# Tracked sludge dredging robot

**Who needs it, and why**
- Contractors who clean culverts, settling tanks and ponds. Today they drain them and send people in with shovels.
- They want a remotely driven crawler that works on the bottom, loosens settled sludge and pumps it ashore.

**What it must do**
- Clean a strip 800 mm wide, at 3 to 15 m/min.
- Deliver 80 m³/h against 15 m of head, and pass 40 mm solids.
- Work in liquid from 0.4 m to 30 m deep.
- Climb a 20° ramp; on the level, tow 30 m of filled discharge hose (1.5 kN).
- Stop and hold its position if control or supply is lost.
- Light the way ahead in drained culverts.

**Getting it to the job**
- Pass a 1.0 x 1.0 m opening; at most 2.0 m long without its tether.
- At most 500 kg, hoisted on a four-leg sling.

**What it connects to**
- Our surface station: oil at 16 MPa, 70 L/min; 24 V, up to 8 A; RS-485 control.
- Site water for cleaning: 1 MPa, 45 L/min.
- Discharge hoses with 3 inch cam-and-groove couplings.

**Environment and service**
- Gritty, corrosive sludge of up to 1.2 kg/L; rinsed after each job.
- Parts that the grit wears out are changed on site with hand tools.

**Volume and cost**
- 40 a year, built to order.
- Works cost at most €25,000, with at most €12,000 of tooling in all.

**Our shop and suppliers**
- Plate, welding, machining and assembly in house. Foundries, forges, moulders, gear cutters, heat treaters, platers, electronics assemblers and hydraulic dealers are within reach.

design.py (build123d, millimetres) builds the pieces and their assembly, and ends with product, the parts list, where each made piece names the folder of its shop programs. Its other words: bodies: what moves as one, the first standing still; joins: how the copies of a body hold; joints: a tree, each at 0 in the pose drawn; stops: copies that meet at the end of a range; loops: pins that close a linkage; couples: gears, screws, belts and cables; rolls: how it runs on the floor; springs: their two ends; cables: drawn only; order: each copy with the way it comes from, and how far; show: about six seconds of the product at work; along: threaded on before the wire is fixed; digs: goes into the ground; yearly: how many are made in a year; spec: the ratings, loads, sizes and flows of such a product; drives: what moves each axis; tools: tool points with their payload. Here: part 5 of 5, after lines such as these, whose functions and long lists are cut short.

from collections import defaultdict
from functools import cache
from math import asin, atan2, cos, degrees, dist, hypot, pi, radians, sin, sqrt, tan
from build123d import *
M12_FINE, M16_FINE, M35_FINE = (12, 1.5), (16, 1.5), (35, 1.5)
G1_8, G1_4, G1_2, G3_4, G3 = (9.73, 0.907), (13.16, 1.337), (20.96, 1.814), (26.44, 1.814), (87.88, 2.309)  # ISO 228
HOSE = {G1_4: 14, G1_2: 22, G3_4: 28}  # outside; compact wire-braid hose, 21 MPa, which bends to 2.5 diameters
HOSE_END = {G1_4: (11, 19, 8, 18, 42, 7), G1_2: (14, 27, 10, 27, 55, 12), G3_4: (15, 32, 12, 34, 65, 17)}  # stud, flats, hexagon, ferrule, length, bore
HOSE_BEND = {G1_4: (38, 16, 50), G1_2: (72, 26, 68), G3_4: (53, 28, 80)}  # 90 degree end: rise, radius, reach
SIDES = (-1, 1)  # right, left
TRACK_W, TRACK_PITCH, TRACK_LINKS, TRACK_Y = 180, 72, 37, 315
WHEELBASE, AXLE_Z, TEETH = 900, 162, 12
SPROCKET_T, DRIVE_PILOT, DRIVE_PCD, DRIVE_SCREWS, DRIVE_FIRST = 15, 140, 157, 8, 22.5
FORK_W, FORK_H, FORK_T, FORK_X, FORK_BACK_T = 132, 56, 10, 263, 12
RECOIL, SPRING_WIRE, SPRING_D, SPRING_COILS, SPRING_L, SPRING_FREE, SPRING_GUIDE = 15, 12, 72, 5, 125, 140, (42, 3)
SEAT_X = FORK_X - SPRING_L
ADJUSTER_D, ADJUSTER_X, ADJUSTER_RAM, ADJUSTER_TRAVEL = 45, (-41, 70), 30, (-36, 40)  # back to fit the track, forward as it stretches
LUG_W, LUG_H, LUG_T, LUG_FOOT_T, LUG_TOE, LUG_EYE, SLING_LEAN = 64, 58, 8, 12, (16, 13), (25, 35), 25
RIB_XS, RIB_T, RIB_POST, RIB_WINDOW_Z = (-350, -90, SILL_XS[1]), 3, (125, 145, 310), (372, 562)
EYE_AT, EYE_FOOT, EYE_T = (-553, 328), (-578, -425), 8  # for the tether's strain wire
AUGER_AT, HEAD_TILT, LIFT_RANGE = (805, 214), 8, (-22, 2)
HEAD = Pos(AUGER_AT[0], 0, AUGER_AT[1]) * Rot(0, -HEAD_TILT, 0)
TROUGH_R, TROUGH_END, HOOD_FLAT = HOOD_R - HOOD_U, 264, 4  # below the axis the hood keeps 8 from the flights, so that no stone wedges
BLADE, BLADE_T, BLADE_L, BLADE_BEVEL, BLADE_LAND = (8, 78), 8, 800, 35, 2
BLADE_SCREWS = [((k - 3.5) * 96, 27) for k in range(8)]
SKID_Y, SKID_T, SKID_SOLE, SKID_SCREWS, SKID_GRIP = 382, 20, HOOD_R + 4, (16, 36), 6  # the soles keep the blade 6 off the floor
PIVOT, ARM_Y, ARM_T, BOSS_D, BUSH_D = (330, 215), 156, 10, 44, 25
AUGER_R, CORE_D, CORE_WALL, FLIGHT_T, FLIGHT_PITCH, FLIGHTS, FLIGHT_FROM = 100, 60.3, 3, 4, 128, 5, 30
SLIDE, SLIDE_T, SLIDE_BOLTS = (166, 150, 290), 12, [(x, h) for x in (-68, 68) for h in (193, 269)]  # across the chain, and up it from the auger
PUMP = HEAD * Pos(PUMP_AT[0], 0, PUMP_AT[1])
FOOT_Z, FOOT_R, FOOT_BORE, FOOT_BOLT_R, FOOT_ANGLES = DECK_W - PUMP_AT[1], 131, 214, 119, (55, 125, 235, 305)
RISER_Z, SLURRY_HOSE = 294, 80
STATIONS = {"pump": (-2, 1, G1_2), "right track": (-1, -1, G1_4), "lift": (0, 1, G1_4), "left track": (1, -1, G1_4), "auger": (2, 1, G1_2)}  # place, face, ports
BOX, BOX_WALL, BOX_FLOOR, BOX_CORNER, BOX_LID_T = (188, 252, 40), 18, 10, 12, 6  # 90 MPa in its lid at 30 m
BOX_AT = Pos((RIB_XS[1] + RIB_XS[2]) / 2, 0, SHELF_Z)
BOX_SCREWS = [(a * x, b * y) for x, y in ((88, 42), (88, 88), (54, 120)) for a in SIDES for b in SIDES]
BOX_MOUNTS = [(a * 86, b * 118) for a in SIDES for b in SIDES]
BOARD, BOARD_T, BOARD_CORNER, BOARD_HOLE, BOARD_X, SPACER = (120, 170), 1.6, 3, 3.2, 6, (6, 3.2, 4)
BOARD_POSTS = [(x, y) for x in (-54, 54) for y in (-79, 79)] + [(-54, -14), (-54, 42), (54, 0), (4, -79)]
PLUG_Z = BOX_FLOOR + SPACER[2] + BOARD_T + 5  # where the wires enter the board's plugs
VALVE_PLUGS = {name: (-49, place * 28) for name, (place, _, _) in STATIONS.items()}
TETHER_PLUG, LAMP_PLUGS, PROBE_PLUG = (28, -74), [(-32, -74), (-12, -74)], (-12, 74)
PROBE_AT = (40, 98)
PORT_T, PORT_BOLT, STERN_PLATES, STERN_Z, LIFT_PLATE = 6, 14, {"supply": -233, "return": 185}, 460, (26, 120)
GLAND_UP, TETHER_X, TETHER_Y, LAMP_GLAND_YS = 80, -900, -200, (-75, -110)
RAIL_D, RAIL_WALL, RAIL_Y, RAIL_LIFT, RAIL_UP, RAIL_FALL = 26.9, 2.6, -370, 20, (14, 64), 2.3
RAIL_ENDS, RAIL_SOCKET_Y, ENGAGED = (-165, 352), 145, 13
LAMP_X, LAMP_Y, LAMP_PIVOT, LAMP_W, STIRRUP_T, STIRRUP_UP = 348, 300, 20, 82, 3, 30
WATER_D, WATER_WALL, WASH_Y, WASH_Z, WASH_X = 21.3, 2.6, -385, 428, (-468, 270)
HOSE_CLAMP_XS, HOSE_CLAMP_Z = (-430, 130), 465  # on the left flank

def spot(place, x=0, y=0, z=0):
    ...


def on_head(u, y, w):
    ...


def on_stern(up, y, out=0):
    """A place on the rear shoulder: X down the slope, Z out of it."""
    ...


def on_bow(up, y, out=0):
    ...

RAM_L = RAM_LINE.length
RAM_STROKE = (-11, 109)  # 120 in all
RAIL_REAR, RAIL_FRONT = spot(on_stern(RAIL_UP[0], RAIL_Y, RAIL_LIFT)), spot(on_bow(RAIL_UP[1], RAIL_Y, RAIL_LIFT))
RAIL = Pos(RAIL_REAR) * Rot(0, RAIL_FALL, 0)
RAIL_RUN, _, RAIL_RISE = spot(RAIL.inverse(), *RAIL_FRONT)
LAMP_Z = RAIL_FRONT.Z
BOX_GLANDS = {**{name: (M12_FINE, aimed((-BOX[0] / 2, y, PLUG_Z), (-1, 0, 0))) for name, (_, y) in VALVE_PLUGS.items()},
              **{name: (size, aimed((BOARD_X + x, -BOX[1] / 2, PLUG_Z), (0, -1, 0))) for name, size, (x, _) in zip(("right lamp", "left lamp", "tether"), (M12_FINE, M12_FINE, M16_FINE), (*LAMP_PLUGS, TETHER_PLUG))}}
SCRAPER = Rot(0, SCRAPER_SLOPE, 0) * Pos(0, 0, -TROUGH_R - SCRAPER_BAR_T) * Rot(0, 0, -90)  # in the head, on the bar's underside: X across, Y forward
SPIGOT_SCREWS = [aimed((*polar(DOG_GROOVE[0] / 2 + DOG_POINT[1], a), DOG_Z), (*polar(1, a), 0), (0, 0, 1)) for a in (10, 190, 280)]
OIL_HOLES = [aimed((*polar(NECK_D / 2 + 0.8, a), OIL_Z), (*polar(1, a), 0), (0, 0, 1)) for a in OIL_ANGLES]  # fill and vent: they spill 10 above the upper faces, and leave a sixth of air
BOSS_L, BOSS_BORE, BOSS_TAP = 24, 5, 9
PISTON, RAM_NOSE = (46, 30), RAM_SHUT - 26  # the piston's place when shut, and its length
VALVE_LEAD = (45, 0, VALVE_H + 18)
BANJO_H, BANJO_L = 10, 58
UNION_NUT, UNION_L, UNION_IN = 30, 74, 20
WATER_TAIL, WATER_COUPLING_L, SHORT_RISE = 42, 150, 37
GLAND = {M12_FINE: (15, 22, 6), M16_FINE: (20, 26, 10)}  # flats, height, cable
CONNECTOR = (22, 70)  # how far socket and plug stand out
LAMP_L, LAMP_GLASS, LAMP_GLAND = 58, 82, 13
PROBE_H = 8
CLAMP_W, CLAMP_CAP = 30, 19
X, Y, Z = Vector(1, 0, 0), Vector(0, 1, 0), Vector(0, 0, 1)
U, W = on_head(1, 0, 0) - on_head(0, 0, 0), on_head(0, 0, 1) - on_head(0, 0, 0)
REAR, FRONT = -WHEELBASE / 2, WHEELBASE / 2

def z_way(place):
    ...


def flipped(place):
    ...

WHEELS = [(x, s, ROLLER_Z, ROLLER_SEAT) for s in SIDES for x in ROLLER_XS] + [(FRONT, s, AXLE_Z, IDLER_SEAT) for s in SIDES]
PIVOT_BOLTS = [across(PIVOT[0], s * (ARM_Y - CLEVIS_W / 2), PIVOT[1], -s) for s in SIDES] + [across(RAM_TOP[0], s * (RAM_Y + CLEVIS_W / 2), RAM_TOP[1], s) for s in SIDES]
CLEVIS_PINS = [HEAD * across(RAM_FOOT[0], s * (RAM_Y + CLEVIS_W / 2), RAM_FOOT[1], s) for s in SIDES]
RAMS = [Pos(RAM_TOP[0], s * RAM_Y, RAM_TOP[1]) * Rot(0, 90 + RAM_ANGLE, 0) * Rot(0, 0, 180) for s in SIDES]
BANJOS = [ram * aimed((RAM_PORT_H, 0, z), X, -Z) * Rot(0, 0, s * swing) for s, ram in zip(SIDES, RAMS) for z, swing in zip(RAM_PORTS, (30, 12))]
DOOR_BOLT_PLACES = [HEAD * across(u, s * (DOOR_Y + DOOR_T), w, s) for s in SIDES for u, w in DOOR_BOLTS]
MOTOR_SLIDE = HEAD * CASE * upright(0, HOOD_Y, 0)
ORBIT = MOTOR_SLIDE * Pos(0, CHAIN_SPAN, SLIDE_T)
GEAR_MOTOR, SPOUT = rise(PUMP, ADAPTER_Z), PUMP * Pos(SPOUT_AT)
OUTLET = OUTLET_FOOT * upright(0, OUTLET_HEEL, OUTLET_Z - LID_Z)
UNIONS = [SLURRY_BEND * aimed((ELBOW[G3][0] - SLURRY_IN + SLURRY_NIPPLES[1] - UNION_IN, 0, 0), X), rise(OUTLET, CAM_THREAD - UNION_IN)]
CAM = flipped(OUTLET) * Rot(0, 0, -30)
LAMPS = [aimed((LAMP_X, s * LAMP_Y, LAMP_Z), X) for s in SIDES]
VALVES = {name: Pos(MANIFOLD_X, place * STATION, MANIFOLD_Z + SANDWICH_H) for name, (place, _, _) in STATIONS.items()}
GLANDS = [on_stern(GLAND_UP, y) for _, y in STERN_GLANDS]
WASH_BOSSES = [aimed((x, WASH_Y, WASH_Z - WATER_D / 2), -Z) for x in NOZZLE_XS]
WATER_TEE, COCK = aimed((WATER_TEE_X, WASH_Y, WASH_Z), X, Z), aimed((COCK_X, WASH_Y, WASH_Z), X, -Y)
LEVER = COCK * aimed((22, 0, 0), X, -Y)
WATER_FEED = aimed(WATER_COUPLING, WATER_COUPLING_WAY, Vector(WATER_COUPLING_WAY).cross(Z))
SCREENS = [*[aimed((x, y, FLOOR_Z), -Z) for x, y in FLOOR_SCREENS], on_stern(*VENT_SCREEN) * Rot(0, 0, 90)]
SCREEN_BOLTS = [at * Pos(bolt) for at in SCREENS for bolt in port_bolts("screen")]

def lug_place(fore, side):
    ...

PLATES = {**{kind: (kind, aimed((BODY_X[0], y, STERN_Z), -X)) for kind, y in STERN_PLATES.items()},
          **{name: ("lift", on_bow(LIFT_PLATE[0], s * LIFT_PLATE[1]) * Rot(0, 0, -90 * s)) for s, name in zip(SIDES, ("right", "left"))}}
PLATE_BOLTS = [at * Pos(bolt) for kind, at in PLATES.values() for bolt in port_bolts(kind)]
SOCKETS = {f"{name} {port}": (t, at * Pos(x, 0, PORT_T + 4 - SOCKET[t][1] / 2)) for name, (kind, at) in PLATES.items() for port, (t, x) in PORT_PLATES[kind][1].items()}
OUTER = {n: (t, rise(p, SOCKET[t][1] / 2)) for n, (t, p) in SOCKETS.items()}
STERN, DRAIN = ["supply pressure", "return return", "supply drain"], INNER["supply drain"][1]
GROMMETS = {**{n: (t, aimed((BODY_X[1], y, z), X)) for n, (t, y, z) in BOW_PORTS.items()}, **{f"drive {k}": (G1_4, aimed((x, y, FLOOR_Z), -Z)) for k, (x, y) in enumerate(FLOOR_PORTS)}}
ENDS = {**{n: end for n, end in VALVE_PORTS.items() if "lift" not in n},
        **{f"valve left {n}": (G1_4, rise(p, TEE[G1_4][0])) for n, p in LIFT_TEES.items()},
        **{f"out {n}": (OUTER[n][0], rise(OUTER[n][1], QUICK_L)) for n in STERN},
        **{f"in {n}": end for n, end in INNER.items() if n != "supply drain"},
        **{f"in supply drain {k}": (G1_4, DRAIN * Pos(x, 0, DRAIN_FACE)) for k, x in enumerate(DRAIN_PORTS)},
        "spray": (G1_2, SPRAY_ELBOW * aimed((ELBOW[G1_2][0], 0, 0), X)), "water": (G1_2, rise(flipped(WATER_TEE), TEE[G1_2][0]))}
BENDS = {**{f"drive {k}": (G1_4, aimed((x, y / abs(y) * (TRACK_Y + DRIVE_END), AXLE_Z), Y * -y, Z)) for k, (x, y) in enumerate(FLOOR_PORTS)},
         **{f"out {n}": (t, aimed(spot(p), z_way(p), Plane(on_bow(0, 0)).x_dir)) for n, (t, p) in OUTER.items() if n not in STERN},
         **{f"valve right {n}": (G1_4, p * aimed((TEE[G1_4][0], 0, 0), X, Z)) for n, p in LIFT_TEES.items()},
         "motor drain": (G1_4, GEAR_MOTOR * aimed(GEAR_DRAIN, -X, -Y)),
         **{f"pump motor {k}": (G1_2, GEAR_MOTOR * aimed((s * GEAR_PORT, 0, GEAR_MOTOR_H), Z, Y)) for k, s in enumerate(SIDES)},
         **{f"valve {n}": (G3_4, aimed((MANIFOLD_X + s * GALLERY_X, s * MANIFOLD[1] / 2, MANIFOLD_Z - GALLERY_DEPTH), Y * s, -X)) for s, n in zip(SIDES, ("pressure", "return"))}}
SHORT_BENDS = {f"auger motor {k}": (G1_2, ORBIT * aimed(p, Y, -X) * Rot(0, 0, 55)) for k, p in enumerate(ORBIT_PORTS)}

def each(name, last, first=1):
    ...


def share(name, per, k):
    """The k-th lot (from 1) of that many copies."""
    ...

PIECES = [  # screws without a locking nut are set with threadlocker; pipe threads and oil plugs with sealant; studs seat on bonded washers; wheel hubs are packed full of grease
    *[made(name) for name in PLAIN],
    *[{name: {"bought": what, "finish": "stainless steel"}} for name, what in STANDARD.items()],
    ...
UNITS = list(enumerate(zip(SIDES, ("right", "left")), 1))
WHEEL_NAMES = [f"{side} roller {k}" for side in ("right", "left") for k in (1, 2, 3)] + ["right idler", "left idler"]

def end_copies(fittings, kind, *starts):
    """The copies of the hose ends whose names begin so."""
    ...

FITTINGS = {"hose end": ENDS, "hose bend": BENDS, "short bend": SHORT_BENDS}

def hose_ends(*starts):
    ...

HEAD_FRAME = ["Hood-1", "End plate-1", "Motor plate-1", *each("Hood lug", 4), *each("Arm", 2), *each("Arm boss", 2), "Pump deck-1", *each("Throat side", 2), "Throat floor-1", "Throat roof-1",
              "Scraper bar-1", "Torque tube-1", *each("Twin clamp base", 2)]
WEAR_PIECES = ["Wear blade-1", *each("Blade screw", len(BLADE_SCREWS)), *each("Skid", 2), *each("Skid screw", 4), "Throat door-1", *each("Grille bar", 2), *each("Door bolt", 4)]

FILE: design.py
BODIES = {
    "frame": ["Cross member-1"],
    **{f"{name} sprocket": [f"Hub drum-{k}", f"Sprocket-{k}", *share("Sprocket screw", DRIVE_SCREWS, k)] for k, (_, name) in UNITS},
    **{f"{name} adjuster": [f"{n}-{k}" for n in ("Adjuster ram", "Tension rod", "Spring nut", "Spring seat", "Spring guide", "Recoil spring")] for k, (_, name) in UNITS},
    **{f"{name} fork": [f"Fork back-{k}", f"Idler axle-{k}", *[c for n in ("Fork cheek", "Idler screw") for c in share(n, 2, k)], *[c for n in ("Wheel bearing inner", "Seal sleeve", "Axle ring") for c in share(n, 2, 6 + k)]]
       for k, (_, name) in UNITS},
    **{name: [f"Roller-{k}" if k < 7 else f"Idler-{k - 6}", *share("Wheel bearing outer", 2, k), *share("Wheel seal", 2, k)] for k, name in enumerate(WHEEL_NAMES, 1)},
    **{f"{name} barrel": [f"Cylinder barrel-{k}", *share("Banjo", 2, k)] for k, (_, name) in UNITS},
    **{f"{name} rod": [f"Cylinder rod-{k}"] for k, (_, name) in UNITS},
    "head": [*HEAD_FRAME, *WEAR_PIECES, "Case boss-1", "Stub bearing outer-1", *each("Pivot bush", 2), *each("Clevis pin", 2), *each("Circlip", 2), *each("Auger bearing housing", 2), *each("Bearing washer", 4), *each("Right bearing bolt", 4), *each("Bearing nut", 4),
             *each("Left bearing bolt", 4), "Motor slide-1", *each("Slide washer", 4), *each("Slide bolt", 4), "Auger motor-1", *each("Auger motor washer", 2), *each("Auger motor bolt", 2),
             "Chain-1", "Case flange-1", *each("Case band", 2), "Case lid-1", *each("Case bolt", 6), "Volute-1", "Bearing housing-1", "Motor adapter-1", "Wear plate-1", "Wear plate ring-1",
             *each("Pump bearing outer", 2), *each("Seal seat", 2), "Seal plate-1", "Seal plate ring-1", *each("Seal plate screw", 4), *each("Oil plug", 2), "Cover ring-1", "Adapter ring-1", "Motor ring-1",
             *each("Cover screw", 4), *each("Eye bolt", 2), *each("Adapter screw", 4), "Pump motor-1", *each("Pump motor screw", 2), *each("Pump bolt", 4), *each("Wear plate bolt", 3),
             "Outlet spigot-1", "Spigot ring-1", *each("Spigot screw", 3), "Riser socket-1", "Riser-1", "Slurry elbow-1", "Slurry nipple-1", "Hose union-1",
             "Spray bar-1", "Pipe cap-2", "Spray elbow-1", *each("Twin clamp cap", 2), *each("Twin clamp bolt", 2), *hose_ends("auger motor", "pump motor", "motor drain", "spray")],
    "auger": ["Auger tube-1", *each("Auger hub", 2), *each("Right flight", FLIGHTS), *each("Left flight", FLIGHTS), "Idle stub-1", "Drive stub-1", *each("Coupling pin", 2),
              *each("Auger bearing insert", 2), *each("Insert screw", 2), "Chain wheel-1", "Chain wheel screw-1", *each("Stub key", 2), "Stub bearing inner-1"],
    "auger motor": ["Auger motor shaft-1", "Motor wheel-1", "Chain wheel screw-2"],
    "impeller": ["Pump shaft-1", "Impeller-1", "Impeller key-1", "Impeller washer-1", "Impeller bolt-1", *each("Pump bearing inner", 2), "Shaft nut-1", "Seal head-1", "Pump motor shaft-1"],
    "wash valve": ["Valve lever-1"],
}


def hinge(name, on, at, axis=Y, moves=None, **more):
    return {"name": name, "type": "hinge", "on": on, "moves": moves or name, "at": at, "axis": axis, **more}


JOINTS = [
    *[hinge(f"{name} sprocket", "frame", (REAR, s * TRACK_Y, AXLE_Z)) for _, (s, name) in UNITS],
    # grease drives the idler out until the track is taut; a worn track lets it go up to 40 further
    *[{"name": f"{name} tension", "type": "slide", "on": "frame", "moves": f"{name} adjuster", "at": (ADJUSTER_X[1], s * TRACK_Y, AXLE_Z), "axis": X, "range": [ADJUSTER_TRAVEL[0], 0],
       "holds_by": [f"Adjuster ram-{k}", f"Adjuster barrel-{k}"]} for k, (s, name) in UNITS],
    *[{"name": f"{name} recoil", "type": "slide", "on": f"{name} adjuster", "moves": f"{name} fork", "at": (FRONT, s * TRACK_Y, AXLE_Z), "axis": X, "range": [-RECOIL, 0]} for _, (s, name) in UNITS],
    *[hinge(name, name.replace("idler", "fork") if "idler" in name else "frame", (x, s * TRACK_Y, z)) for name, (x, s, z, _) in zip(WHEEL_NAMES, WHEELS)],
    hinge("lift", "frame", (PIVOT[0], 0, PIVOT[1]), -Y, "head", range=LIFT_RANGE),
    *[hinge(f"{name} barrel", "frame", spot(ram)) for ram, (_, (_, name)) in zip(RAMS, UNITS)],
    *[{"name": f"{name} stroke", "type": "slide", "on": f"{name} barrel", "moves": f"{name} rod", "at": spot(ram, z=RAM_NOSE), "axis": z_way(ram), "range": RAM_STROKE} for ram, (_, (_, name)) in zip(RAMS, UNITS)],
    hinge("auger", "head", spot(HEAD)), hinge("auger motor", "head", spot(ORBIT)), hinge("impeller", "head", spot(PUMP), -W),
    hinge("wash valve", "frame", spot(LEVER), range=[0, 90], holds_by=["Valve lever-1", "Ball valve-1"]),
]


def joined(how, one, *others):
    return [[one, other, how] for other in others]


BEAM_SIDES, WALLS = ["Right beam side", "Left beam side"], ["Right flank-1", "Left flank-1", "Bow wall-1", "Stern wall-1"]
PLATE_COPIES = dict(zip(PLATES, ["Supply plate-1", "Return plate-1", *each("Lift plate", 2)]))
JOINS = [  # all welds are TIG; the chain case is bedded on sealant and packed with grease
    *[j for k, _ in UNITS for j in (
        *[j for n, side in enumerate(BEAM_SIDES) for j in joined("weld", f"{side}-{k}", f"Beam end-{k}", f"Tension wall-{k}", *share("Beam brace", 2, k), *share("Guide bar", 2, 2 * k - 1 + n))],
        *joined("weld", *[f"{side}-{k}" for side in BEAM_SIDES]), *joined("weld", f"{BEAM_SIDES[2 - k]}-{k}", *each("Cross member", 2), f"Chassis side-{k}"), *joined("weld", f"Chassis side-{k}", *each("Cross member", 2)),
        *joined("weld", f"Beam end-{k}", f"Drive plate-{k}", *share("Drive gusset", 2, k)), *joined("weld", f"Drive plate-{k}", *share("Drive gusset", 2, k)),
        *joined("weld", f"Fork back-{k}", *share("Fork cheek", 2, k)), *joined("weld", f"Spring seat-{k}", f"Spring guide-{k}"),
        *joined("weld", f"Arm-{k}", "Hood-1", f"Arm boss-{k}", "Torque tube-1"), *joined("press", f"Arm boss-{k}", f"Pivot bush-{k}"), *joined("weld", f"Throat side-{k}", "Hood-1", "Pump deck-1", "Throat floor-1", "Throat roof-1"),
        *joined("weld", f"Auger hub-{k}", "Auger tube-1"), *joined("press", f"Coupling pin-{k}", f"Auger hub-{k}"), *joined("weld", f"Case band-{k}", "Case flange-1", "Case lid-1"),
        *joined("clamp", f"Wash clamp cap-{k}", "Wash pipe-1"), *joined("clamp", f"Twin clamp cap-{k}", "Spray bar-1"))],
    *joined("weld", "Cross member-2", *each("Pivot lug", 4)),
    *[j for name in WHEEL_NAMES for j in joined("press", *BODIES[name])],
    *joined("weld", "Floor-1", *WALLS, *each("Sill", 2), "Tether eye-1", *each("Rib", 3), *each("Manifold bar", 2)),
    *[j for flank in WALLS[:2] for j in joined("weld", flank, *WALLS[2:], *each("Rib", 3))], *joined("weld", "Top frame-1", *WALLS, *each("Rib", 3), "Lid land-1"), *joined("glue", "Top frame-1", "Lid seal-1"),
    *joined("weld", "Bow wall-1", *share("Weld nut", 4, 2), *each("Cylinder bracket", 4), *each("Lamp stirrup", 2), *each("Rail stay", 3, 2)),
    *joined("weld", "Stern wall-1", *share("Weld nut", 4, 1), "Rail stay-1"), *joined("weld", "Right flank-1", *each("Wash clamp base", 2)), *joined("weld", "Left flank-1", *each("Hose clamp base", 2)),
    *[j for name, plate in PLATE_COPIES.items() for j in joined("weld", plate, *end_copies(SOCKETS, "socket", name))],
    *[[foot, lug, "weld"] for foot, lug in zip(each("Lug foot", 4), each("Lifting lug", 4))], *joined("weld", "Outlet foot-1", "Outlet bracket-1"),
    *[[rail, stay, "weld"] for rail, stay in zip(("Rear rail-1", "Front rail-1", "End rail-1"), each("Rail stay", 3))],
    *joined("press", "Rear rail-1", "Rail bush-1"), *joined("press", "End rail-1", "Rail plug-1"), *joined("glue", "End rail-1", "Rail grommet-1"),
    *joined("weld", "Shelf-1", *each("Rib", 3, 2)), *joined("press", "Shelf-1", *each("Clinch nut", len(BOX_MOUNTS))), *joined("glue", "Control box-1", "Leak probe-1"),
    *joined("weld", "Hood-1", "End plate-1", "Motor plate-1", *each("Hood lug", 4), "Pump deck-1", *each("Twin clamp base", 2)), *joined("weld", "Pump deck-1", "Throat floor-1", "Throat roof-1"),
    *joined("weld", "Hood-1", "Throat roof-1"), *joined("weld", "Scraper bar-1", "Hood-1", "End plate-1", "Motor plate-1"), *joined("weld", "Throat door-1", *each("Grille bar", 2)),
    *joined("weld", "Case lid-1", "Case boss-1"), *joined("press", "Drive stub-1", "Stub bearing inner-1"),
    *joined("weld", "Rinse pipe-1", "Pipe cap-3", "Stern wall-1", *each("Rib", 3)), *joined("weld", "Floor-1", *share("Weld nut", 4, 3)), *joined("weld", "Stern wall-1", *each("Weld nut", 14, 13)),
    *joined("weld", "Auger tube-1", *each("Right flight", FLIGHTS), *each("Left flight", FLIGHTS)),
    *joined("press", "Pump shaft-1", *each("Pump bearing inner", 2), "Seal head-1"), *joined("press", "Volute-1", "Outlet spigot-1"),
    *joined("press", "Seal plate-1", "Seal seat-1"), *joined("press", "Bearing housing-1", "Seal seat-2"),
    *joined("press", "Bearing housing-1", "Cover ring-1"), *joined("press", "Wear plate-1", "Wear plate ring-1"),  # the rings are stretched into their grooves
    *joined("weld", "Wash pipe-1", "Pipe cap-1", *each("Nozzle boss", 3)), *joined("weld", "Spray bar-1", "Pipe cap-2"),
    *joined("rests", "Handset base-1", "Lid-1"), *joined("rests", "Handset strap-1", "Lid-1"),
]


# ---------------------------------------------------------------- hoses and cables
def mouth(name):
    """Where a hose leaves the end of that name, and which way."""
    if name in ENDS:
        size, place = ENDS[name]
        return spot(place, z=HOSE_END[size][4]), z_way(place)
    size, place = (BENDS | SHORT_BENDS)[name]
    return spot(place, HOSE_BEND[size][2], 0, SHORT_RISE if name in SHORT_BENDS else HOSE_BEND[size][0]), Plane(place).x_dir


def leaving(name, body="frame"):
    return [body, *mouth(name)]


def entering(name, body="frame"):
    point, way = mouth(name)
    return [body, point, -way]


def past(x, y, z, way=X, body="frame"):
    return [body, Vector(x, y, z), Vector(way).normalized()]


def rounded(r, *corners):
    """Straight runs with bends of radius r, in the body."""
    corners = [Vector(c) for c in corners]
    ways = [(b - a).normalized() for a, b in zip(corners, corners[1:])]
    points = [["frame", corners[0], ways[0]]]
    for corner, a, b in zip(corners[1:], ways, ways[1:]):
        back = r * tan(radians(a.get_angle(b)) / 2)
        points += [["frame", corner - a * back, a], ["frame", corner + b * back, b]]
    return points + [["frame", corners[-1], ways[-1]]]


def cable(d, *through, finish="#303132 rubber"):
    return {"d": d, "finish": finish, "through": list(through)}


def hose(start, *between, end, body="frame"):
    return cable(HOSE[(ENDS | BENDS)[start][0]], leaving(start), *between, entering(end, body))


def grommet(name):
    """On the way out of the body."""
    place = GROMMETS[name][1]
    return ["frame", spot(place), z_way(place)]


def plug(place):
    return spot(BOX_AT, BOARD_X + place[0], place[1], PLUG_Z)


def lamp_cable(k):
    """From the control box through a gland at the stern, and forward inside the rail."""
    start, gland, side = plug(LAMP_PLUGS[k]), GLANDS[1 + k], SIDES[k]
    lane, shift = -178 - 10 * k, Vector(2.3, 2.3, -3) * side
    turn = spot(gland, z=-24)
    inside = rounded(24, start, (start.X, lane, start.Z), (RIB_XS[0] - 20, lane, turn.Z), (turn.X + 35, turn.Y, turn.Z), turn, spot(gland, z=GLAND[M12_FINE][1]))
    rail = [p + shift for p in (spot(RAIL, 0, RAIL_ENDS[0] - RAIL_Y + 10), spot(RAIL), spot(RAIL, RAIL_RUN), spot(RAIL, RAIL_RUN, 0, RAIL_RISE), Vector(RAIL_FRONT.X, side * LAMP_Y, LAMP_Z))]
    loop = spot(gland, z=60)
    return cable(6, *inside, past(loop.X - 16 + 4 * side, loop.Y + 14, loop.Z - 4, (-1, 0.53, -0.42)), past(RAIL_REAR.X - 11 + 10 * side, loop.Y + 23, RAIL_REAR.Z + 25, (0.45, -0.15, -1)), *rounded(19, *rail, spot(LAMPS[k], z=-LAMP_GLAND)))


def valve_cable(name):
    lead, end = spot(VALVES[name], *VALVE_LEAD), plug(VALVE_PLUGS[name])
    return cable(6, past(*lead), past(*spot(BOX_AT * BOX_GLANDS[name][1], z=GLAND[M12_FINE][1])), past(*end))


def banjo_end(k):
    return [f"{('right', 'left')[k // 2]} barrel", spot(BANJOS[k], BANJO_L, 0, BANJO_H), -Plane(BANJOS[k]).x_dir]

# Supplies, all from the surface station, which is left out:
#   oil, held at 16 MPa up to 70 L/min: pressure and return hoses 3/4, to the manifold's P and T galleries. Every valve meters its own flow, whatever its load:
#     pump valve and regulator -> gear motor (50 L/min, 2090 rpm); auger valve and regulator -> orbital motor (11.2 L/min, 70 rpm);
#     travel valves and compensators -> hub drives (4.2 L/min each, 15 m/min; 4.4 at most, against leakage): 69.6 in all. The board halves the travel while the
#     lift valve and lock feed both cylinders (3 L/min, 4 s up). The cases of gear motor and hub drives drain by a 1/2 hose (0.07 MPa at 1.3 L/min).
#   24 V, 5.5 A (27 V at the station, 50 m of 2 x 2.5 mm2; fused 10 A on the board) and RS-485: the tether cable, by its connector at the stern, to J1 of the valve board.
#     J2 to J6 -> the five valves' coils, 0.8 A each, five at most at once, by MOSFETs with flywheel diodes;
#     J7, J8 -> the lamps, 0.75 A each; J9 <- the leak probe in the control box. The board's regulator gives 5 V, 50 mA, to its controller.
#   The stop button on the handset or the cabinet cuts the 24 V and unloads the station; the valves spring to centre, the lock holds the head, and the hubs' brakes close.
#   flushing water 1 MPa, 45 L/min: to the tee; through the ball valve to the track nozzles, and by the long hose to the spray bar. After a job, it is plugged on the rinse pipe.
CABLES = [
    # the slurry hose has the length for the lowered head; as the head rises, it bows out over the right shoulder, between the lifting lugs and clear of their slings
    cable(SLURRY_HOSE, ["frame", spot(UNIONS[1], z=UNION_L), z_way(OUTLET)], past(-373, -167, 693, (1, -0.88, 0.3)), past(-283, -265, 725, (1, -0.96, 0.24)),
          past(-164, -333, 732, (1, -0.28, -0.05)), past(-29, -335, 716, (1, 0.25, -0.18)), past(87, -270, 689, (1, 0.99, -0.27)),
          past(178, -175, 670, (1, 0.82, -0.15)), past(298, -120, 651, (1, 0.17, -0.17)), ["head", spot(UNIONS[0], z=UNION_L), U], finish="stainless steel"),
    hose("in supply pressure", end="valve pressure"), hose("in return return", end="valve return"),
    *[line for k, s, name in ((0, -1, "right"), (3, 1, "left")) for line in (
        hose(f"valve {name} track 0", past(-413, s * 83, 438, (-1, 0.9 * s, -0.7)), grommet(f"drive {k + 1}"), end=f"drive {k + 1}"),
        hose(f"valve {name} track 1", past(-390, s * 84, 414, (-0.7, s, -0.3)), grommet(f"drive {k + 2}"), end=f"drive {k + 2}"))],
    hose("in supply drain 2", past(-456, -208, 471, (0.66, 1, 0.37)), past(-454, -149, 458, (-0.56, 1, -0.99)), grommet("drive 0"), end="drive 0"),
    hose("in supply drain 1", past(-405, -190, 500, (0.1, 1, 0.1)), past(-465, 60, 470, (-0.3, 1, -0.4)), grommet("drive 3"), end="drive 3"),
    hose("in supply drain 0", past(-300, -258, 436, (1, 0.2, -0.2)), past(-69, -189, 407, (1, 0.3, -0.1)), past(232, -68, 403, (1, 0.5, 0.1)), grommet("drain"), past(448, -117, 442, (0.27, -0.63, 1)), end="motor drain", body="head"),
    hose("valve right cap", past(68, -67, 452, (1, -0.1, -0.1)), past(207, -85, 450, (1, -0.1, 0.2)), end="in right cap"),
    hose("valve right rod", past(7, -84, 414, (0.8, -1, -0.3)), past(211, -166, 459, (1, 0.3, 0.1)), end="in right rod"),
    hose("valve left cap", past(63, 30, 443, (1, 0.3, -0.2)), past(197, 75, 441, (1, 0.3, 0.2)), end="in left cap"),
    hose("valve left rod", past(63, 78, 428, (1, 0.8, 0)), past(209, 156, 443, (1, 0.1, 0.3)), end="in left rod"),
    hose("valve pump 0", past(68, -46, 424, (1, 0.5, -0.2)), past(223, 43, 427, (1, 0.4, 0.1)), grommet("pump in"), past(466, 130, 471, (0.92, 1, 0.94)), past(504, 167, 612, (-0.07, -0.36, 1)), end="pump motor 0", body="head"),
    hose("valve pump 1", past(40, -40, 384, (1, 0.7, -0.1)), past(223, 83, 407, (1, 0.5, 0.2)), grommet("pump out"), past(473, 163, 462, (1, 0.73, 0.89)), past(535, 182, 614, (0.05, -0.47, 1)), end="pump motor 1", body="head"),
    hose("valve auger 0", past(52, 131, 445, (1, 0.3, -0.1)), past(219, 187, 426, (1, 0.3, -0.1)), grommet("auger in"), past(444, 239, 517, (0.46, 0.18, 1)), past(573, 207, 557, (1, -0.41, -0.99)), end="auger motor 0", body="head"),
    hose("valve auger 1", past(198, 159, 398, (1, 0.1, 0)), grommet("auger out"), past(382, 157, 398, (1, -0.4, 0.04)), past(585, 94, 489, (1, 0.63, 0.33)), end="auger motor 1", body="head"),
    # each cap hose has 35 to spare when its cylinder has swung right down
    cable(HOSE[G1_4], leaving("out right cap"), past(431, -140, 484, (-0.04, -1, -0.32)), past(428, -212, 497, (0.14, -1, 0.59)), banjo_end(0)),
    cable(HOSE[G1_4], leaving("out right rod"), past(462, -150, 565, (1, -0.96, 0.96)), past(496, -239, 564, (0.48, -1, -0.71)), banjo_end(1)),
    cable(HOSE[G1_4], leaving("out left cap"), past(412, 145, 499, (-0.27, 1, -0.28)), past(417, 247, 515, (0.96, 1, 0.4)), banjo_end(2)),
    cable(HOSE[G1_4], leaving("out left rod"), past(446, 174, 554, (0.86, 0.98, 1)), past(489, 257, 580, (0.72, 1, -0.74)), banjo_end(3)),
    hose("water", past(-781, -320, 483, (-0.14, 1, 0.47)), past(-708, -169, 503, (0.97, 1, -0.29)), past(-640, 20, 520, Y), past(-634, 290, 490, Y),
         *[past(x, -WASH_Y, HOSE_CLAMP_Z) for x in (-545, HOSE_CLAMP_XS[1] + CLAMP_W)], past(400, 385, 602, (1, 0, 1)), past(620, 385, 747), past(792, 372, 650, (0.5, 0, -1)), end="spray", body="head"),
    # the tether's hoses and its cable, as far as they belong to the robot
    *[cable(HOSE[OUTER[name][0]], leaving(f"out {name}"), past(TETHER_X, spot(OUTER[name][1]).Y * 0.9, STERN_Z + 10, (-1, -spot(OUTER[name][1]).Y / 1200, 0))) for name in STERN],
    cable(5, *rounded(15, (TETHER_X, -16, 400), (EYE_AT[0], -16, EYE_AT[1]), (EYE_AT[0], 16, EYE_AT[1]), (TETHER_X, 16, 400)), finish="stainless steel"),  # the strain wire, seized to the tether
    cable(HOSE[G1_2], ["frame", spot(WATER_FEED, z=WATER_COUPLING_L), z_way(WATER_FEED)], ["frame", spot(WATER_FEED, z=WATER_COUPLING_L + 70), z_way(WATER_FEED)]),
    cable(GLAND[M16_FINE][2], past(TETHER_X, TETHER_Y, 548, X), past(-690, TETHER_Y, 642, X), ["frame", spot(GLANDS[0], z=CONNECTOR[1]), -z_way(GLANDS[0])]),
    cable(GLAND[M16_FINE][2], *rounded(35, spot(GLANDS[0], z=-12), spot(GLANDS[0], z=-40), (RIB_XS[0], TETHER_Y - 10, plug(TETHER_PLUG).Z), (plug(TETHER_PLUG).X, TETHER_Y - 10, plug(TETHER_PLUG).Z), plug(TETHER_PLUG))),
    lamp_cable(0), lamp_cable(1), *[valve_cable(name) for name in STATIONS],
    cable(3, *rounded(10, plug(PROBE_PLUG), spot(BOX_AT, BOARD_X + PROBE_PLUG[0], PROBE_AT[1], PLUG_Z), spot(BOX_AT, PROBE_AT[0] - 14, PROBE_AT[1], BOX_FLOOR + PROBE_H / 2))),
]


# ---------------------------------------------------------------- order of assembly
def put(copies, way=None, travel=60):
    return {"put": [copies] if isinstance(copies, str) else list(copies), **({"from": way, "travel": travel} if way is not None else {})}


def group(name, *steps):
    return {"group": name, "steps": list(steps)}


def fit(names, places, travel=60):
    """Each copy comes along its own Z."""
    return [put(name, z_way(place), travel) for name, place in zip(names, places)]


def fit_ends(*starts):
    return [put(end_copies(fittings, kind, name), z_way(place), 24) for kind, fittings in FITTINGS.items() for name, (_, place) in fittings.items() if name.startswith(starts)]


def fit_valve_ends(ways):
    """Each comes down through the hatch; its way is told from the port outward."""
    return [{"put": [copy], "path": path} for starts, path in ways.items() for copy in hose_ends(*starts)]


def stretched(copies):
    return {**put(copies), "in_place": "opened"}


def plate_group(name):
    """Its hoses are made up on the bench, and follow it in through the window."""
    out = z_way(PLATES[name][1])
    return group(f"{name} plate", put(PLATE_COPIES[name]), put(end_copies(SOCKETS, "socket", name), out), *[put("Drain block-1", -out, 24)] * (name == "supply"), *fit_ends(f"in {name}"))


def wheel_steps(k):
    wheel, shaft = BODIES[WHEEL_NAMES[k - 1]][0], f"Roller axle-{k}" if k < 7 else f"Idler axle-{k - 6}"
    steps = [put(wheel), put(shaft, Y, 140)]
    for n, end in zip((2 * k - 1, 2 * k), SIDES):
        steps += [put([f"Wheel bearing inner-{n}", f"Wheel bearing outer-{n}"], Y * end, 40), stretched(f"Axle ring-{n}"), put(f"Wheel seal-{n}", Y * end, 30), put(f"Seal sleeve-{n}", Y * end, 30)]
    return steps


def beam_group(k, s, name):
    return group(f"{name} beam", put(f"Right beam side-{k}"), put(f"Left beam side-{k}", Y), put(share("Guide bar", 4, k), X, 240), put([f"Tension wall-{k}", *share("Beam brace", 2, k)], -Z, 180),
                 put(f"Beam end-{k}", -X), put(f"Drive plate-{k}", -X), put(share("Drive gusset", 2, k), Y * s - X))


def fork_groups(k, s, name):
    return [group(f"{name} idler", *wheel_steps(6 + k)), group(f"{name} seat", put(f"Spring seat-{k}"), put(f"Spring guide-{k}", X)),
            group(f"{name} fork", put(f"Fork back-{k}"), *[put(c, Y * e) for c, e in zip(share("Fork cheek", 2, k), SIDES)], put(f"Tension rod-{k}", -X, 340), put(f"Spring nut-{k}", X, 40),
                  put(f"Recoil spring-{k}", -X, 300), put(f"@{name} seat", -X, 300), put([f"Adjuster barrel-{k}", f"Adjuster ram-{k}"], -X),
                  put(f"@{name} idler", X, 200), *[put(c, Y * e) for c, e in zip(share("Idler screw", 2, k), SIDES)])]


def track_steps(k, s, name):
    return [put(f"@{name} fork", X, 620), {"put": [f"Tension nut-{k}"], "path": [X * -40, Z * -130]},
            *[step for n in range(3 * k - 2, 3 * k + 1) for step in (put(f"@roller {n}", -Z, 90), *[put(c, Y * e) for part in ("washer", "spring washer", "bolt") for c, e in zip(share(f"Roller {part}", 2, n), SIDES)])],
            put([f"Hub motor-{k}", f"Hub drum-{k}"], Y * s, 120), put(share("Hub screw", DRIVE_SCREWS, k), Y * -s, 130), put(f"Sprocket-{k}", Y * s, 100),
            put(share("Sprocket screw", DRIVE_SCREWS, k), Y * s), {"put": [f"Track-{k}"], "in_place": "wound"}]  # it is endless, and levered on with the idler set back


ORDER = [
    *[beam_group(k, *unit) for k, unit in UNITS], *[g for k, unit in UNITS for g in fork_groups(k, *unit)], *[group(f"roller {k}", *wheel_steps(k)) for k in range(1, 7)],
    group("auger", put("Auger tube-1"), *[put(c, Y * s) for c, s in zip(each("Auger hub", 2), SIDES)],
          *[put(f"{hand} flight-{k}", Y * s, 340) for hand, s in (("Right", -1), ("Left", 1)) for k in range(1, FLIGHTS + 1)]),
    group("chain case", put("Case flange-1"), *[put(c, Y) for c in each("Case band", 2)], put("Case lid-1", Y), put("Case boss-1", Y)),
    group("throat door", put("Throat door-1"), put(each("Grille bar", 2), W)), group("rinse pipe", put("Rinse pipe-1"), put("Pipe cap-3", X)),
    group("spray bar", put("Spray bar-1"), put("Pipe cap-2", -Y), put("Spray elbow-1", Y), *fit_ends("spray")),
    group("pump rotor", put("Pump shaft-1"), *[put([f"Pump bearing inner-{k}", f"Pump bearing outer-{k}"], W, 70) for k in (1, 2)], put("Shaft nut-1", W, 30)),
    group("wear plate", put("Wear plate-1"), stretched("Wear plate ring-1")), group("spigot", put("Outlet spigot-1"), stretched("Spigot ring-1")),
    group("pump", put("Bearing housing-1"), put("@pump rotor", W, 150), put("Adapter ring-1", W, 30), put("Motor adapter-1", W), put(each("Adapter screw", 4), W),
          put([*each("Seal seat", 2), "Seal head-1"], -W, 90), put("Seal plate ring-1", -W), put("Seal plate-1", -W), put(each("Seal plate screw", 4), -W), *fit(each("Oil plug", 2), [PUMP * at for at in OIL_HOLES], 20),
          stretched("Cover ring-1"), put("Impeller key-1", U, 20), put("Volute-1", -W, 120), put(each("Cover screw", 4), W, 30), put(each("Eye bolt", 2), W, 30),
          put("Impeller-1", -W, 100), put("Impeller washer-1", -W), put("Impeller bolt-1", -W), put("@wear plate", -W), put("@spigot", W), *fit(each("Spigot screw", 3), [SPOUT * at for at in SPIGOT_SCREWS], 20),
          put("Motor ring-1", W, 20), put(["Pump motor-1", "Pump motor shaft-1"], W), put(each("Pump motor screw", 2), W, 40)),
    group("drive stub", put("Drive stub-1"), *[put(c, U * s, 20) for c, s in zip(each("Stub key", 2), SIDES)]),
    group("auger motor", put("Motor slide-1"), put(["Auger motor-1", "Auger motor shaft-1"], -Y),
          *[{"put": [f"Auger motor {name}-{k}"], "path": [Y * -out, Plane(ORBIT).x_dir * 30 * s]} for name, out in (("washer", 10), ("bolt", 32)) for k, (s, _) in UNITS]),
    *[group(f"lug {k}", put(f"Lug foot-{k}"), put(f"Lifting lug-{k}", Z)) for k in range(1, 5)], group("outlet bracket", put("Outlet foot-1"), put("Outlet bracket-1", Z)),
    *[group(f"arm {k}", put(f"Arm-{k}"), put(f"Arm boss-{k}", Y)) for k in (1, 2)],
    group("head", put("Hood-1"), put("End plate-1", -Y), put("Motor plate-1", Y), put("Scraper bar-1", -W), put("Throat side-1", -U), put("Throat roof-1", Y, 30), put("Throat side-2", -U),
          put("Pump deck-1", W), put("Throat floor-1", -U),
          put("@arm 1", -U), put("@arm 2", -U), put("Torque tube-1", Y, 350), put(each("Hood lug", 4), W - U), put(each("Twin clamp base", 2), W), put(each("Pivot bush", 2), Y, 40),
          put(["Wear blade-1", *each("Skid", 2)], -W), put(each("Blade screw", len(BLADE_SCREWS)) + each("Skid screw", 4), -z_way(HEAD * SCRAPER), 30), put("@throat door", -W, 70), *fit(each("Door bolt", 4), DOOR_BOLT_PLACES, 20),
          *[put([f"Cylinder barrel-{k}", f"Cylinder rod-{k}"], Plane(ram).x_dir) for k, ram in enumerate(RAMS, 1)], *fit(each("Clevis pin", 2), CLEVIS_PINS), {"put": each("Circlip", 2), "in_place": "wound"},
          *[put([f"Auger bearing housing-{k}", f"Auger bearing insert-{k}"], U, 200) for k in (1, 2)], put(each("Bearing washer", 4), -Y), put(each("Right bearing bolt", 4), -Y), put(each("Bearing nut", 4), Y, 30),
          put(each("Left bearing bolt", 4), -Y, 80), {"put": ["@auger motor"], "path": [Y * -46, W * 250]},
          *[{"put": [f"Slide {name}-{k}"], "path": [Y * -out, Plane(MOTOR_SLIDE).x_dir * 3 * x]} for name, out in (("washer", 4), ("bolt", 27)) for k, (x, _) in enumerate(SLIDE_BOLTS, 1)],
          put("@auger", U, 260), put("Idle stub-1", -Y, 120), put("@drive stub", Y, 120), put(each("Coupling pin", 2), U, 80), put(each("Insert screw", 2), U, 20),
          put(["Chain wheel-1", "Motor wheel-1"], Y), put("Chain wheel screw-1", -W, 30), put("Chain wheel screw-2", U, 30), {"put": ["Chain-1"], "in_place": "wound"},
          put(["Stub bearing inner-1", "Stub bearing outer-1"], Y, 30), put("@chain case", Y),
          put(each("Case bolt", 6), Y), put("@pump", W, 100), put(each("Pump bolt", 4) + each("Wear plate bolt", 3), -W, 40),
          put("Riser socket-1", W), put("Riser-1", W), put("Slurry elbow-1", W), put("Slurry nipple-1", -U), put("Hose union-1", -U), *fit_ends("auger motor", "pump motor", "motor drain"),
          put("@spray bar", W), put(each("Twin clamp cap", 2), W), put(each("Twin clamp bolt", 2), W)),
    group("rail", put("Side rail-1"), put("Rail elbow-1", -Plane(RAIL).x_dir), put("Rear rail-1", Y), put("Rail elbow-2", Plane(RAIL).x_dir), put("Rail riser-1", z_way(RAIL)), put("Rail elbow-3", z_way(RAIL)),
          *[put(c, Y) for c in ("Close nipple-1", "Rail tee-1", "Front rail-1", "Rail socket-1", "End rail-1")]),
    group("wash pipe", put("Wash pipe-1"), put("Pipe cap-1", X), put(each("Nozzle boss", 3), -Z), put(each("Nozzle", 3), -Z), put(["Ball valve-1", "Valve lever-1"], -X), put("Water tee-1", -X),
          *fit_ends("water"), put(["Water inlet-1", "Water whip-1", "Water tail-1", "Water coupling-1"], Z)),
    group("manifold", put("Manifold-1"), put("Gallery plug-1", Y), put("Gallery plug-2", -Y), put(each("Lift tee", 2), X, 24), put("Anode-1", -X), put(each("Anode screw", 2), -X)),
    group("control box", put("Control box-1"), *fit(each("Box gland", 7) + ["Tether gland-1"], [at for _, at in BOX_GLANDS.values()], 20), put("Leak probe-1", Z), put(each("Board spacer", len(BOARD_POSTS)), Z),
          put("Valve board-1", Z), put(each("Board screw", len(BOARD_POSTS)), Z), put("Box ring-1", Z, 20), put("Box lid-1", Z, 20), put(each("Box lid screw", len(BOX_SCREWS)), Z, 30),
          put("Anode-2", X), put(each("Anode screw", 4, 3), X)),
    *[plate_group(name) for name in PLATES], group("shelf", put("Shelf-1"), put(each("Clinch nut", len(BOX_MOUNTS)), -Z)),
    group("stern", put("Stern wall-1"), put(share("Weld nut", 4, 1), X, 20), put(each("Weld nut", 14, 13), -z_way(SCREENS[-1]), 20)), group("bow", put("Bow wall-1"), put(share("Weld nut", 4, 2), -z_way(on_bow(0, 0)), 20)),
    group("body", put("Floor-1"), put([*each("Sill", 2), "Tether eye-1"], -Z), put(each("Manifold bar", 2) + share("Weld nut", 4, 3), Z), put(each("Rib", 3), Z), put("@shelf", Z, 160),
          put("Right flank-1", -Y), put("Left flank-1", Y), put("@bow", X, 150), put("@stern", -X, 150), put("@rinse pipe", -X, 960), put("Top frame-1", Z), put("Lid land-1", Z), put(each("Cylinder bracket", 4), X),
          put(each("Wash clamp base", 2), -Y), put(each("Hose clamp base", 2), Y), put([*each("Lamp stirrup", 2), *each("Rail stay", 3, 2)], z_way(on_bow(0, 0))), put("Rail stay-1", z_way(on_stern(0, 0))), put("@rail", Z, 120),
          *[put(f"@{name} plate", z_way(at), 120) for name, (_, at) in PLATES.items()], *fit(each("Plate bolt", len(PLATE_BOLTS)), PLATE_BOLTS, 30), *fit_ends("out right", "out left")),
    put(each("Cross member", 2)), *[put(c, Y * s, 80) for c, s in zip(each("Chassis side", 2), SIDES)], put("@right beam", -Y), put("@left beam", Y), put(each("Pivot lug", 4), X),
    *[step for k, unit in UNITS for step in track_steps(k, *unit)], *fit_ends("drive"),
    put("@head", X, 200), *fit(each("Pivot bolt", 2), PIVOT_BOLTS, 75), *fit(each("Pivot nut", 2), map(flipped, PIVOT_BOLTS), 30),
    put("@body", Z, 400), put(each("Body bolt", 8), -Z, 30), *[put(end_copies(GROMMETS, "grommet", name), z_way(at), 12) for name, (_, at) in GROMMETS.items()],
    *fit(each("Pivot bolt", 4, 3), PIVOT_BOLTS[2:], 75), *fit(each("Pivot nut", 4, 3), map(flipped, PIVOT_BOLTS[2:]), 30), *fit(each("Banjo", 4), BANJOS, 20),
    put("@manifold", Z, 260), put(each("Manifold screw", 4), Z, 110), put([*each("Travel compensator", 2), "Lift lock-1", "Pump regulator-1", "Auger relief-1"], Z, 150),
    put([*each("Travel valve", 2), "Lift valve-1", "Auger valve-1", "Pump valve-1"], Z, 150), put(each("Stack screw", 20), Z, 100),
    *fit_valve_ends({("valve right cap", "valve right rod"): [Y * -130, Z * 260], ("valve left cap", "valve left rod"): [X * 170, Z * 260], ("valve right track", "valve left track"): [X * -100, Z * 260],
                     **{(f"valve {name}",): [X * 24, Y * s * 70, Z * 260] for s, name in zip(SIDES, ("pump", "auger"))},
                     **{(f"valve {name}",): [Y * s * 20, Z * 130, Y * s * -20, Z * 160] for s, name in zip(SIDES, ("pressure", "return"))}}),
    *fit(each("Screen mesh", 3), SCREENS, 20), *fit(each("Screen frame", 3), SCREENS, 20), *fit(each("Screen bolt", 6), SCREEN_BOLTS, 30), put("Rinse coupling-1", -X),
    put([*each("Oil coupling", 2), "Drain coupling-1"], -X), *fit_ends("out supply", "out return"),
    put(["Tether socket-1", "Tether plug-1"], z_way(GLANDS[0]), 30), put(each("Lamp gland", 2), z_way(GLANDS[0]), 30),
    {"put": ["Tether gland nut-1", *each("Lamp gland nut", 2)], "path": [z_way(GLANDS[0]) * -15, X * 110, Z * 100]},
    put("@control box", Z, 120), put(each("Box screw", len(BOX_MOUNTS)), Z),
    put("Lid seal-1", Z, 20), put("Lid-1", Z, 20), *[put(f"@lug {k}", Z) for k in range(1, 5)], put("@outlet bracket", Z), put(each("Lid bolt", 22) + each("Lug bolt", 10), Z, 30),
    put(["Cam adapter-1", "Cam coupler-1"], z_way(CAM)), put("Outlet nut-1", z_way(OUTLET)), put("Hose union-2", z_way(OUTLET)),
    put("Rail grommet-1", Plane(RAIL).x_dir, 15), *[put([f"Lamp-{k}", f"Lamp glass-{k}"], Z, 100) for k in (1, 2)], *[put(c, Y * e, 20) for c, e in zip(each("Lamp bolt", 4), SIDES * 2)],
    put(["Rail bush-1", "Rail plug-1"], Y, 20), put("@wash pipe", -Y), put(each("Wash clamp cap", 2), -Y), put(each("Clamp bolt", 4), -Y),
    put(each("Hose clamp cap", 2), Y), put(each("Clamp bolt", 8, 5), Y),
    put(["Handset base-1", "Handset case-1", "Handset guard-1", "Handset display-1", *each("Handset bumper", 2), *each("Handset stick", 3), *each("Handset button", 5), "Handset stop-1"], Z), put("Handset strap-1", Z),
]

product = {
    "name": "Tracked sludge dredging robot",
    "yearly": 40,
    "pieces": {name: piece for entry in PIECES for name, piece in entry.items()},
    "bodies": BODIES,
    "joins": JOINS,
    "joints": JOINTS,
    "loops": [{"between": [f"{name} rod", "head"], "at": spot(ram, z=RAM_L), "axis": Y} for ram, (_, (_, name)) in zip(RAMS, UNITS)],
    "stops": [{"joint": f"{name} {joint}", "at": at, "between": [f"{one}-{k}", f"{other}-{k}"]} for k, (_, name) in UNITS for joint, at, one, other in (
        ("recoil", 0, "Fork back", "Spring nut"), ("recoil", -RECOIL, "Fork back", "Spring guide"), ("tension", ADJUSTER_TRAVEL[0], "Adjuster ram", "Adjuster barrel"), ("tension", 0, "Idler", "Track"))],
    "springs": [{"copy": f"Recoil spring-{k}", "from": [f"{name} adjuster", (SEAT_X, s * TRACK_Y, AXLE_Z)], "to": [f"{name} fork", (FORK_X, s * TRACK_Y, AXLE_Z)]} for k, (s, name) in UNITS],
    "couples": [{"follows": "auger", "drive": "auger motor", "between": ["Chain wheel-1", "Motor wheel-1"], "belt": "Chain-1"},
                *[{"follows": name, "drive": f"{name.split()[0]} sprocket", "between": [BODIES[name][0], f"Sprocket-{1 + ('left' in name)}"], "belt": f"Track-{1 + ('left' in name)}"} for name in WHEEL_NAMES]],
    "rolls": {"along": X, "wheels": [[f"{name} sprocket", f"Sprocket-{k}"] for k, (_, name) in UNITS]},  # it runs on the tracks, which circulate with these
    "drives": [  # rated at 12 MPa (auger: 10), peak at 16 MPa (auger: at its reliefs' 12.5); the lift's "brake" is its hydraulic lock
        *[{"joint": f"{name} sprocket", "by": [f"Hub motor-{k}", f"Hub drum-{k}"], "rated": 390, "peak": 520, "speed": 104, "brake": True} for k, (_, name) in UNITS],
        {"joint": "lift", "by": ["Cylinder barrel-1", "Cylinder rod-1"], "rated": 5300, "peak": 7000, "speed": 6, "brake": True},  # of both cylinders
        {"joint": "auger motor", "by": ["Auger motor-1", "Auger motor shaft-1"], "rated": 220, "peak": 275, "speed": 420},
        {"joint": "impeller", "by": ["Pump motor-1", "Pump motor shaft-1"], "rated": 38, "peak": 51, "speed": 12540}],
    "tools": [{"on": "Hood-1", "at": spot(HEAD), "payload_kg": 50}],  # an estimate of the sludge that the hood lifts
    "digs": ["Hood-1", "End plate-1", "Motor plate-1", "Scraper bar-1", *each("Throat side", 2), "Throat floor-1", *WEAR_PIECES],
    "cables": CABLES,
    "order": ORDER,
    "show": [{"light": True, "seconds": 0.5},
             {"move": {"lift": -HEAD_TILT, "auger motor": 360, "impeller": 720}, "seconds": 1.5},
             {"move": {"roll": 400, "auger motor": 1440, "impeller": 3600}, "seconds": 3, "steady": True},
             {"move": {"lift": LIFT_RANGE[1], "auger motor": 1800, "impeller": 4320}, "seconds": 1.5}],
    "spec": {"grams": 440000, "volts": 24, "watts": 140,
             "flows": [{"of": "water with sludge", "bar": 3.4, "in": spot(PUMP, z=FOOT_Z + 5), "out": spot(UNIONS[0], z=UNION_L - 5), "bore": 40},
                       {"of": "water", "bar": 10, "in": spot(WATER_TEE, z=-10), "out": spot(WASH_BOSSES[-1], z=BOSS_L + 10), "open": {"wash valve": 90}, "bore": 2}],
             # the head's loads end where the tracks slip or the robot tips, long before the cylinders stall
             "loads": [{"on": "Wear blade-1", "newtons": 3500, "way": -X, "at": spot(HEAD * SCRAPER, 240, BLADE[1], -BLADE_T)},  # a stone at the edge
                       {"on": "Skid-1", "newtons": 2000, "way": Z, "at": on_head(-20, SKID_Y, -SKID_SOLE)},  # the robot's nose on one skid
                       {"on": "Hood-1", "newtons": 3500, "way": -X, "at": on_head(-TROUGH_R, 0, 0)}, {"on": "Tether eye-1", "newtons": 3500, "way": -X, "at": (EYE_AT[0], 0, EYE_AT[1])},
                       {"on": "Lifting lug-3", "newtons": 3500, "way": (Z - Plane(lug_place(1, -1)).y_dir * tan(radians(SLING_LEAN))).normalized(),
                        "at": spot(lug_place(1, -1), 0, LUG_TOE[1] + LUG_T / 2, sum(LUG_EYE) - LUG_EYE[0] / 2)},  # a front lug's share of the robot with water and sludge, on a leaning leg
                       {"on": "Cam adapter-1", "newtons": 1500, "way": -X, "at": spot(OUTLET)},  # 30 m of filled hose in tow
                       {"joint": "auger", "newton_metres": 275}]},
}
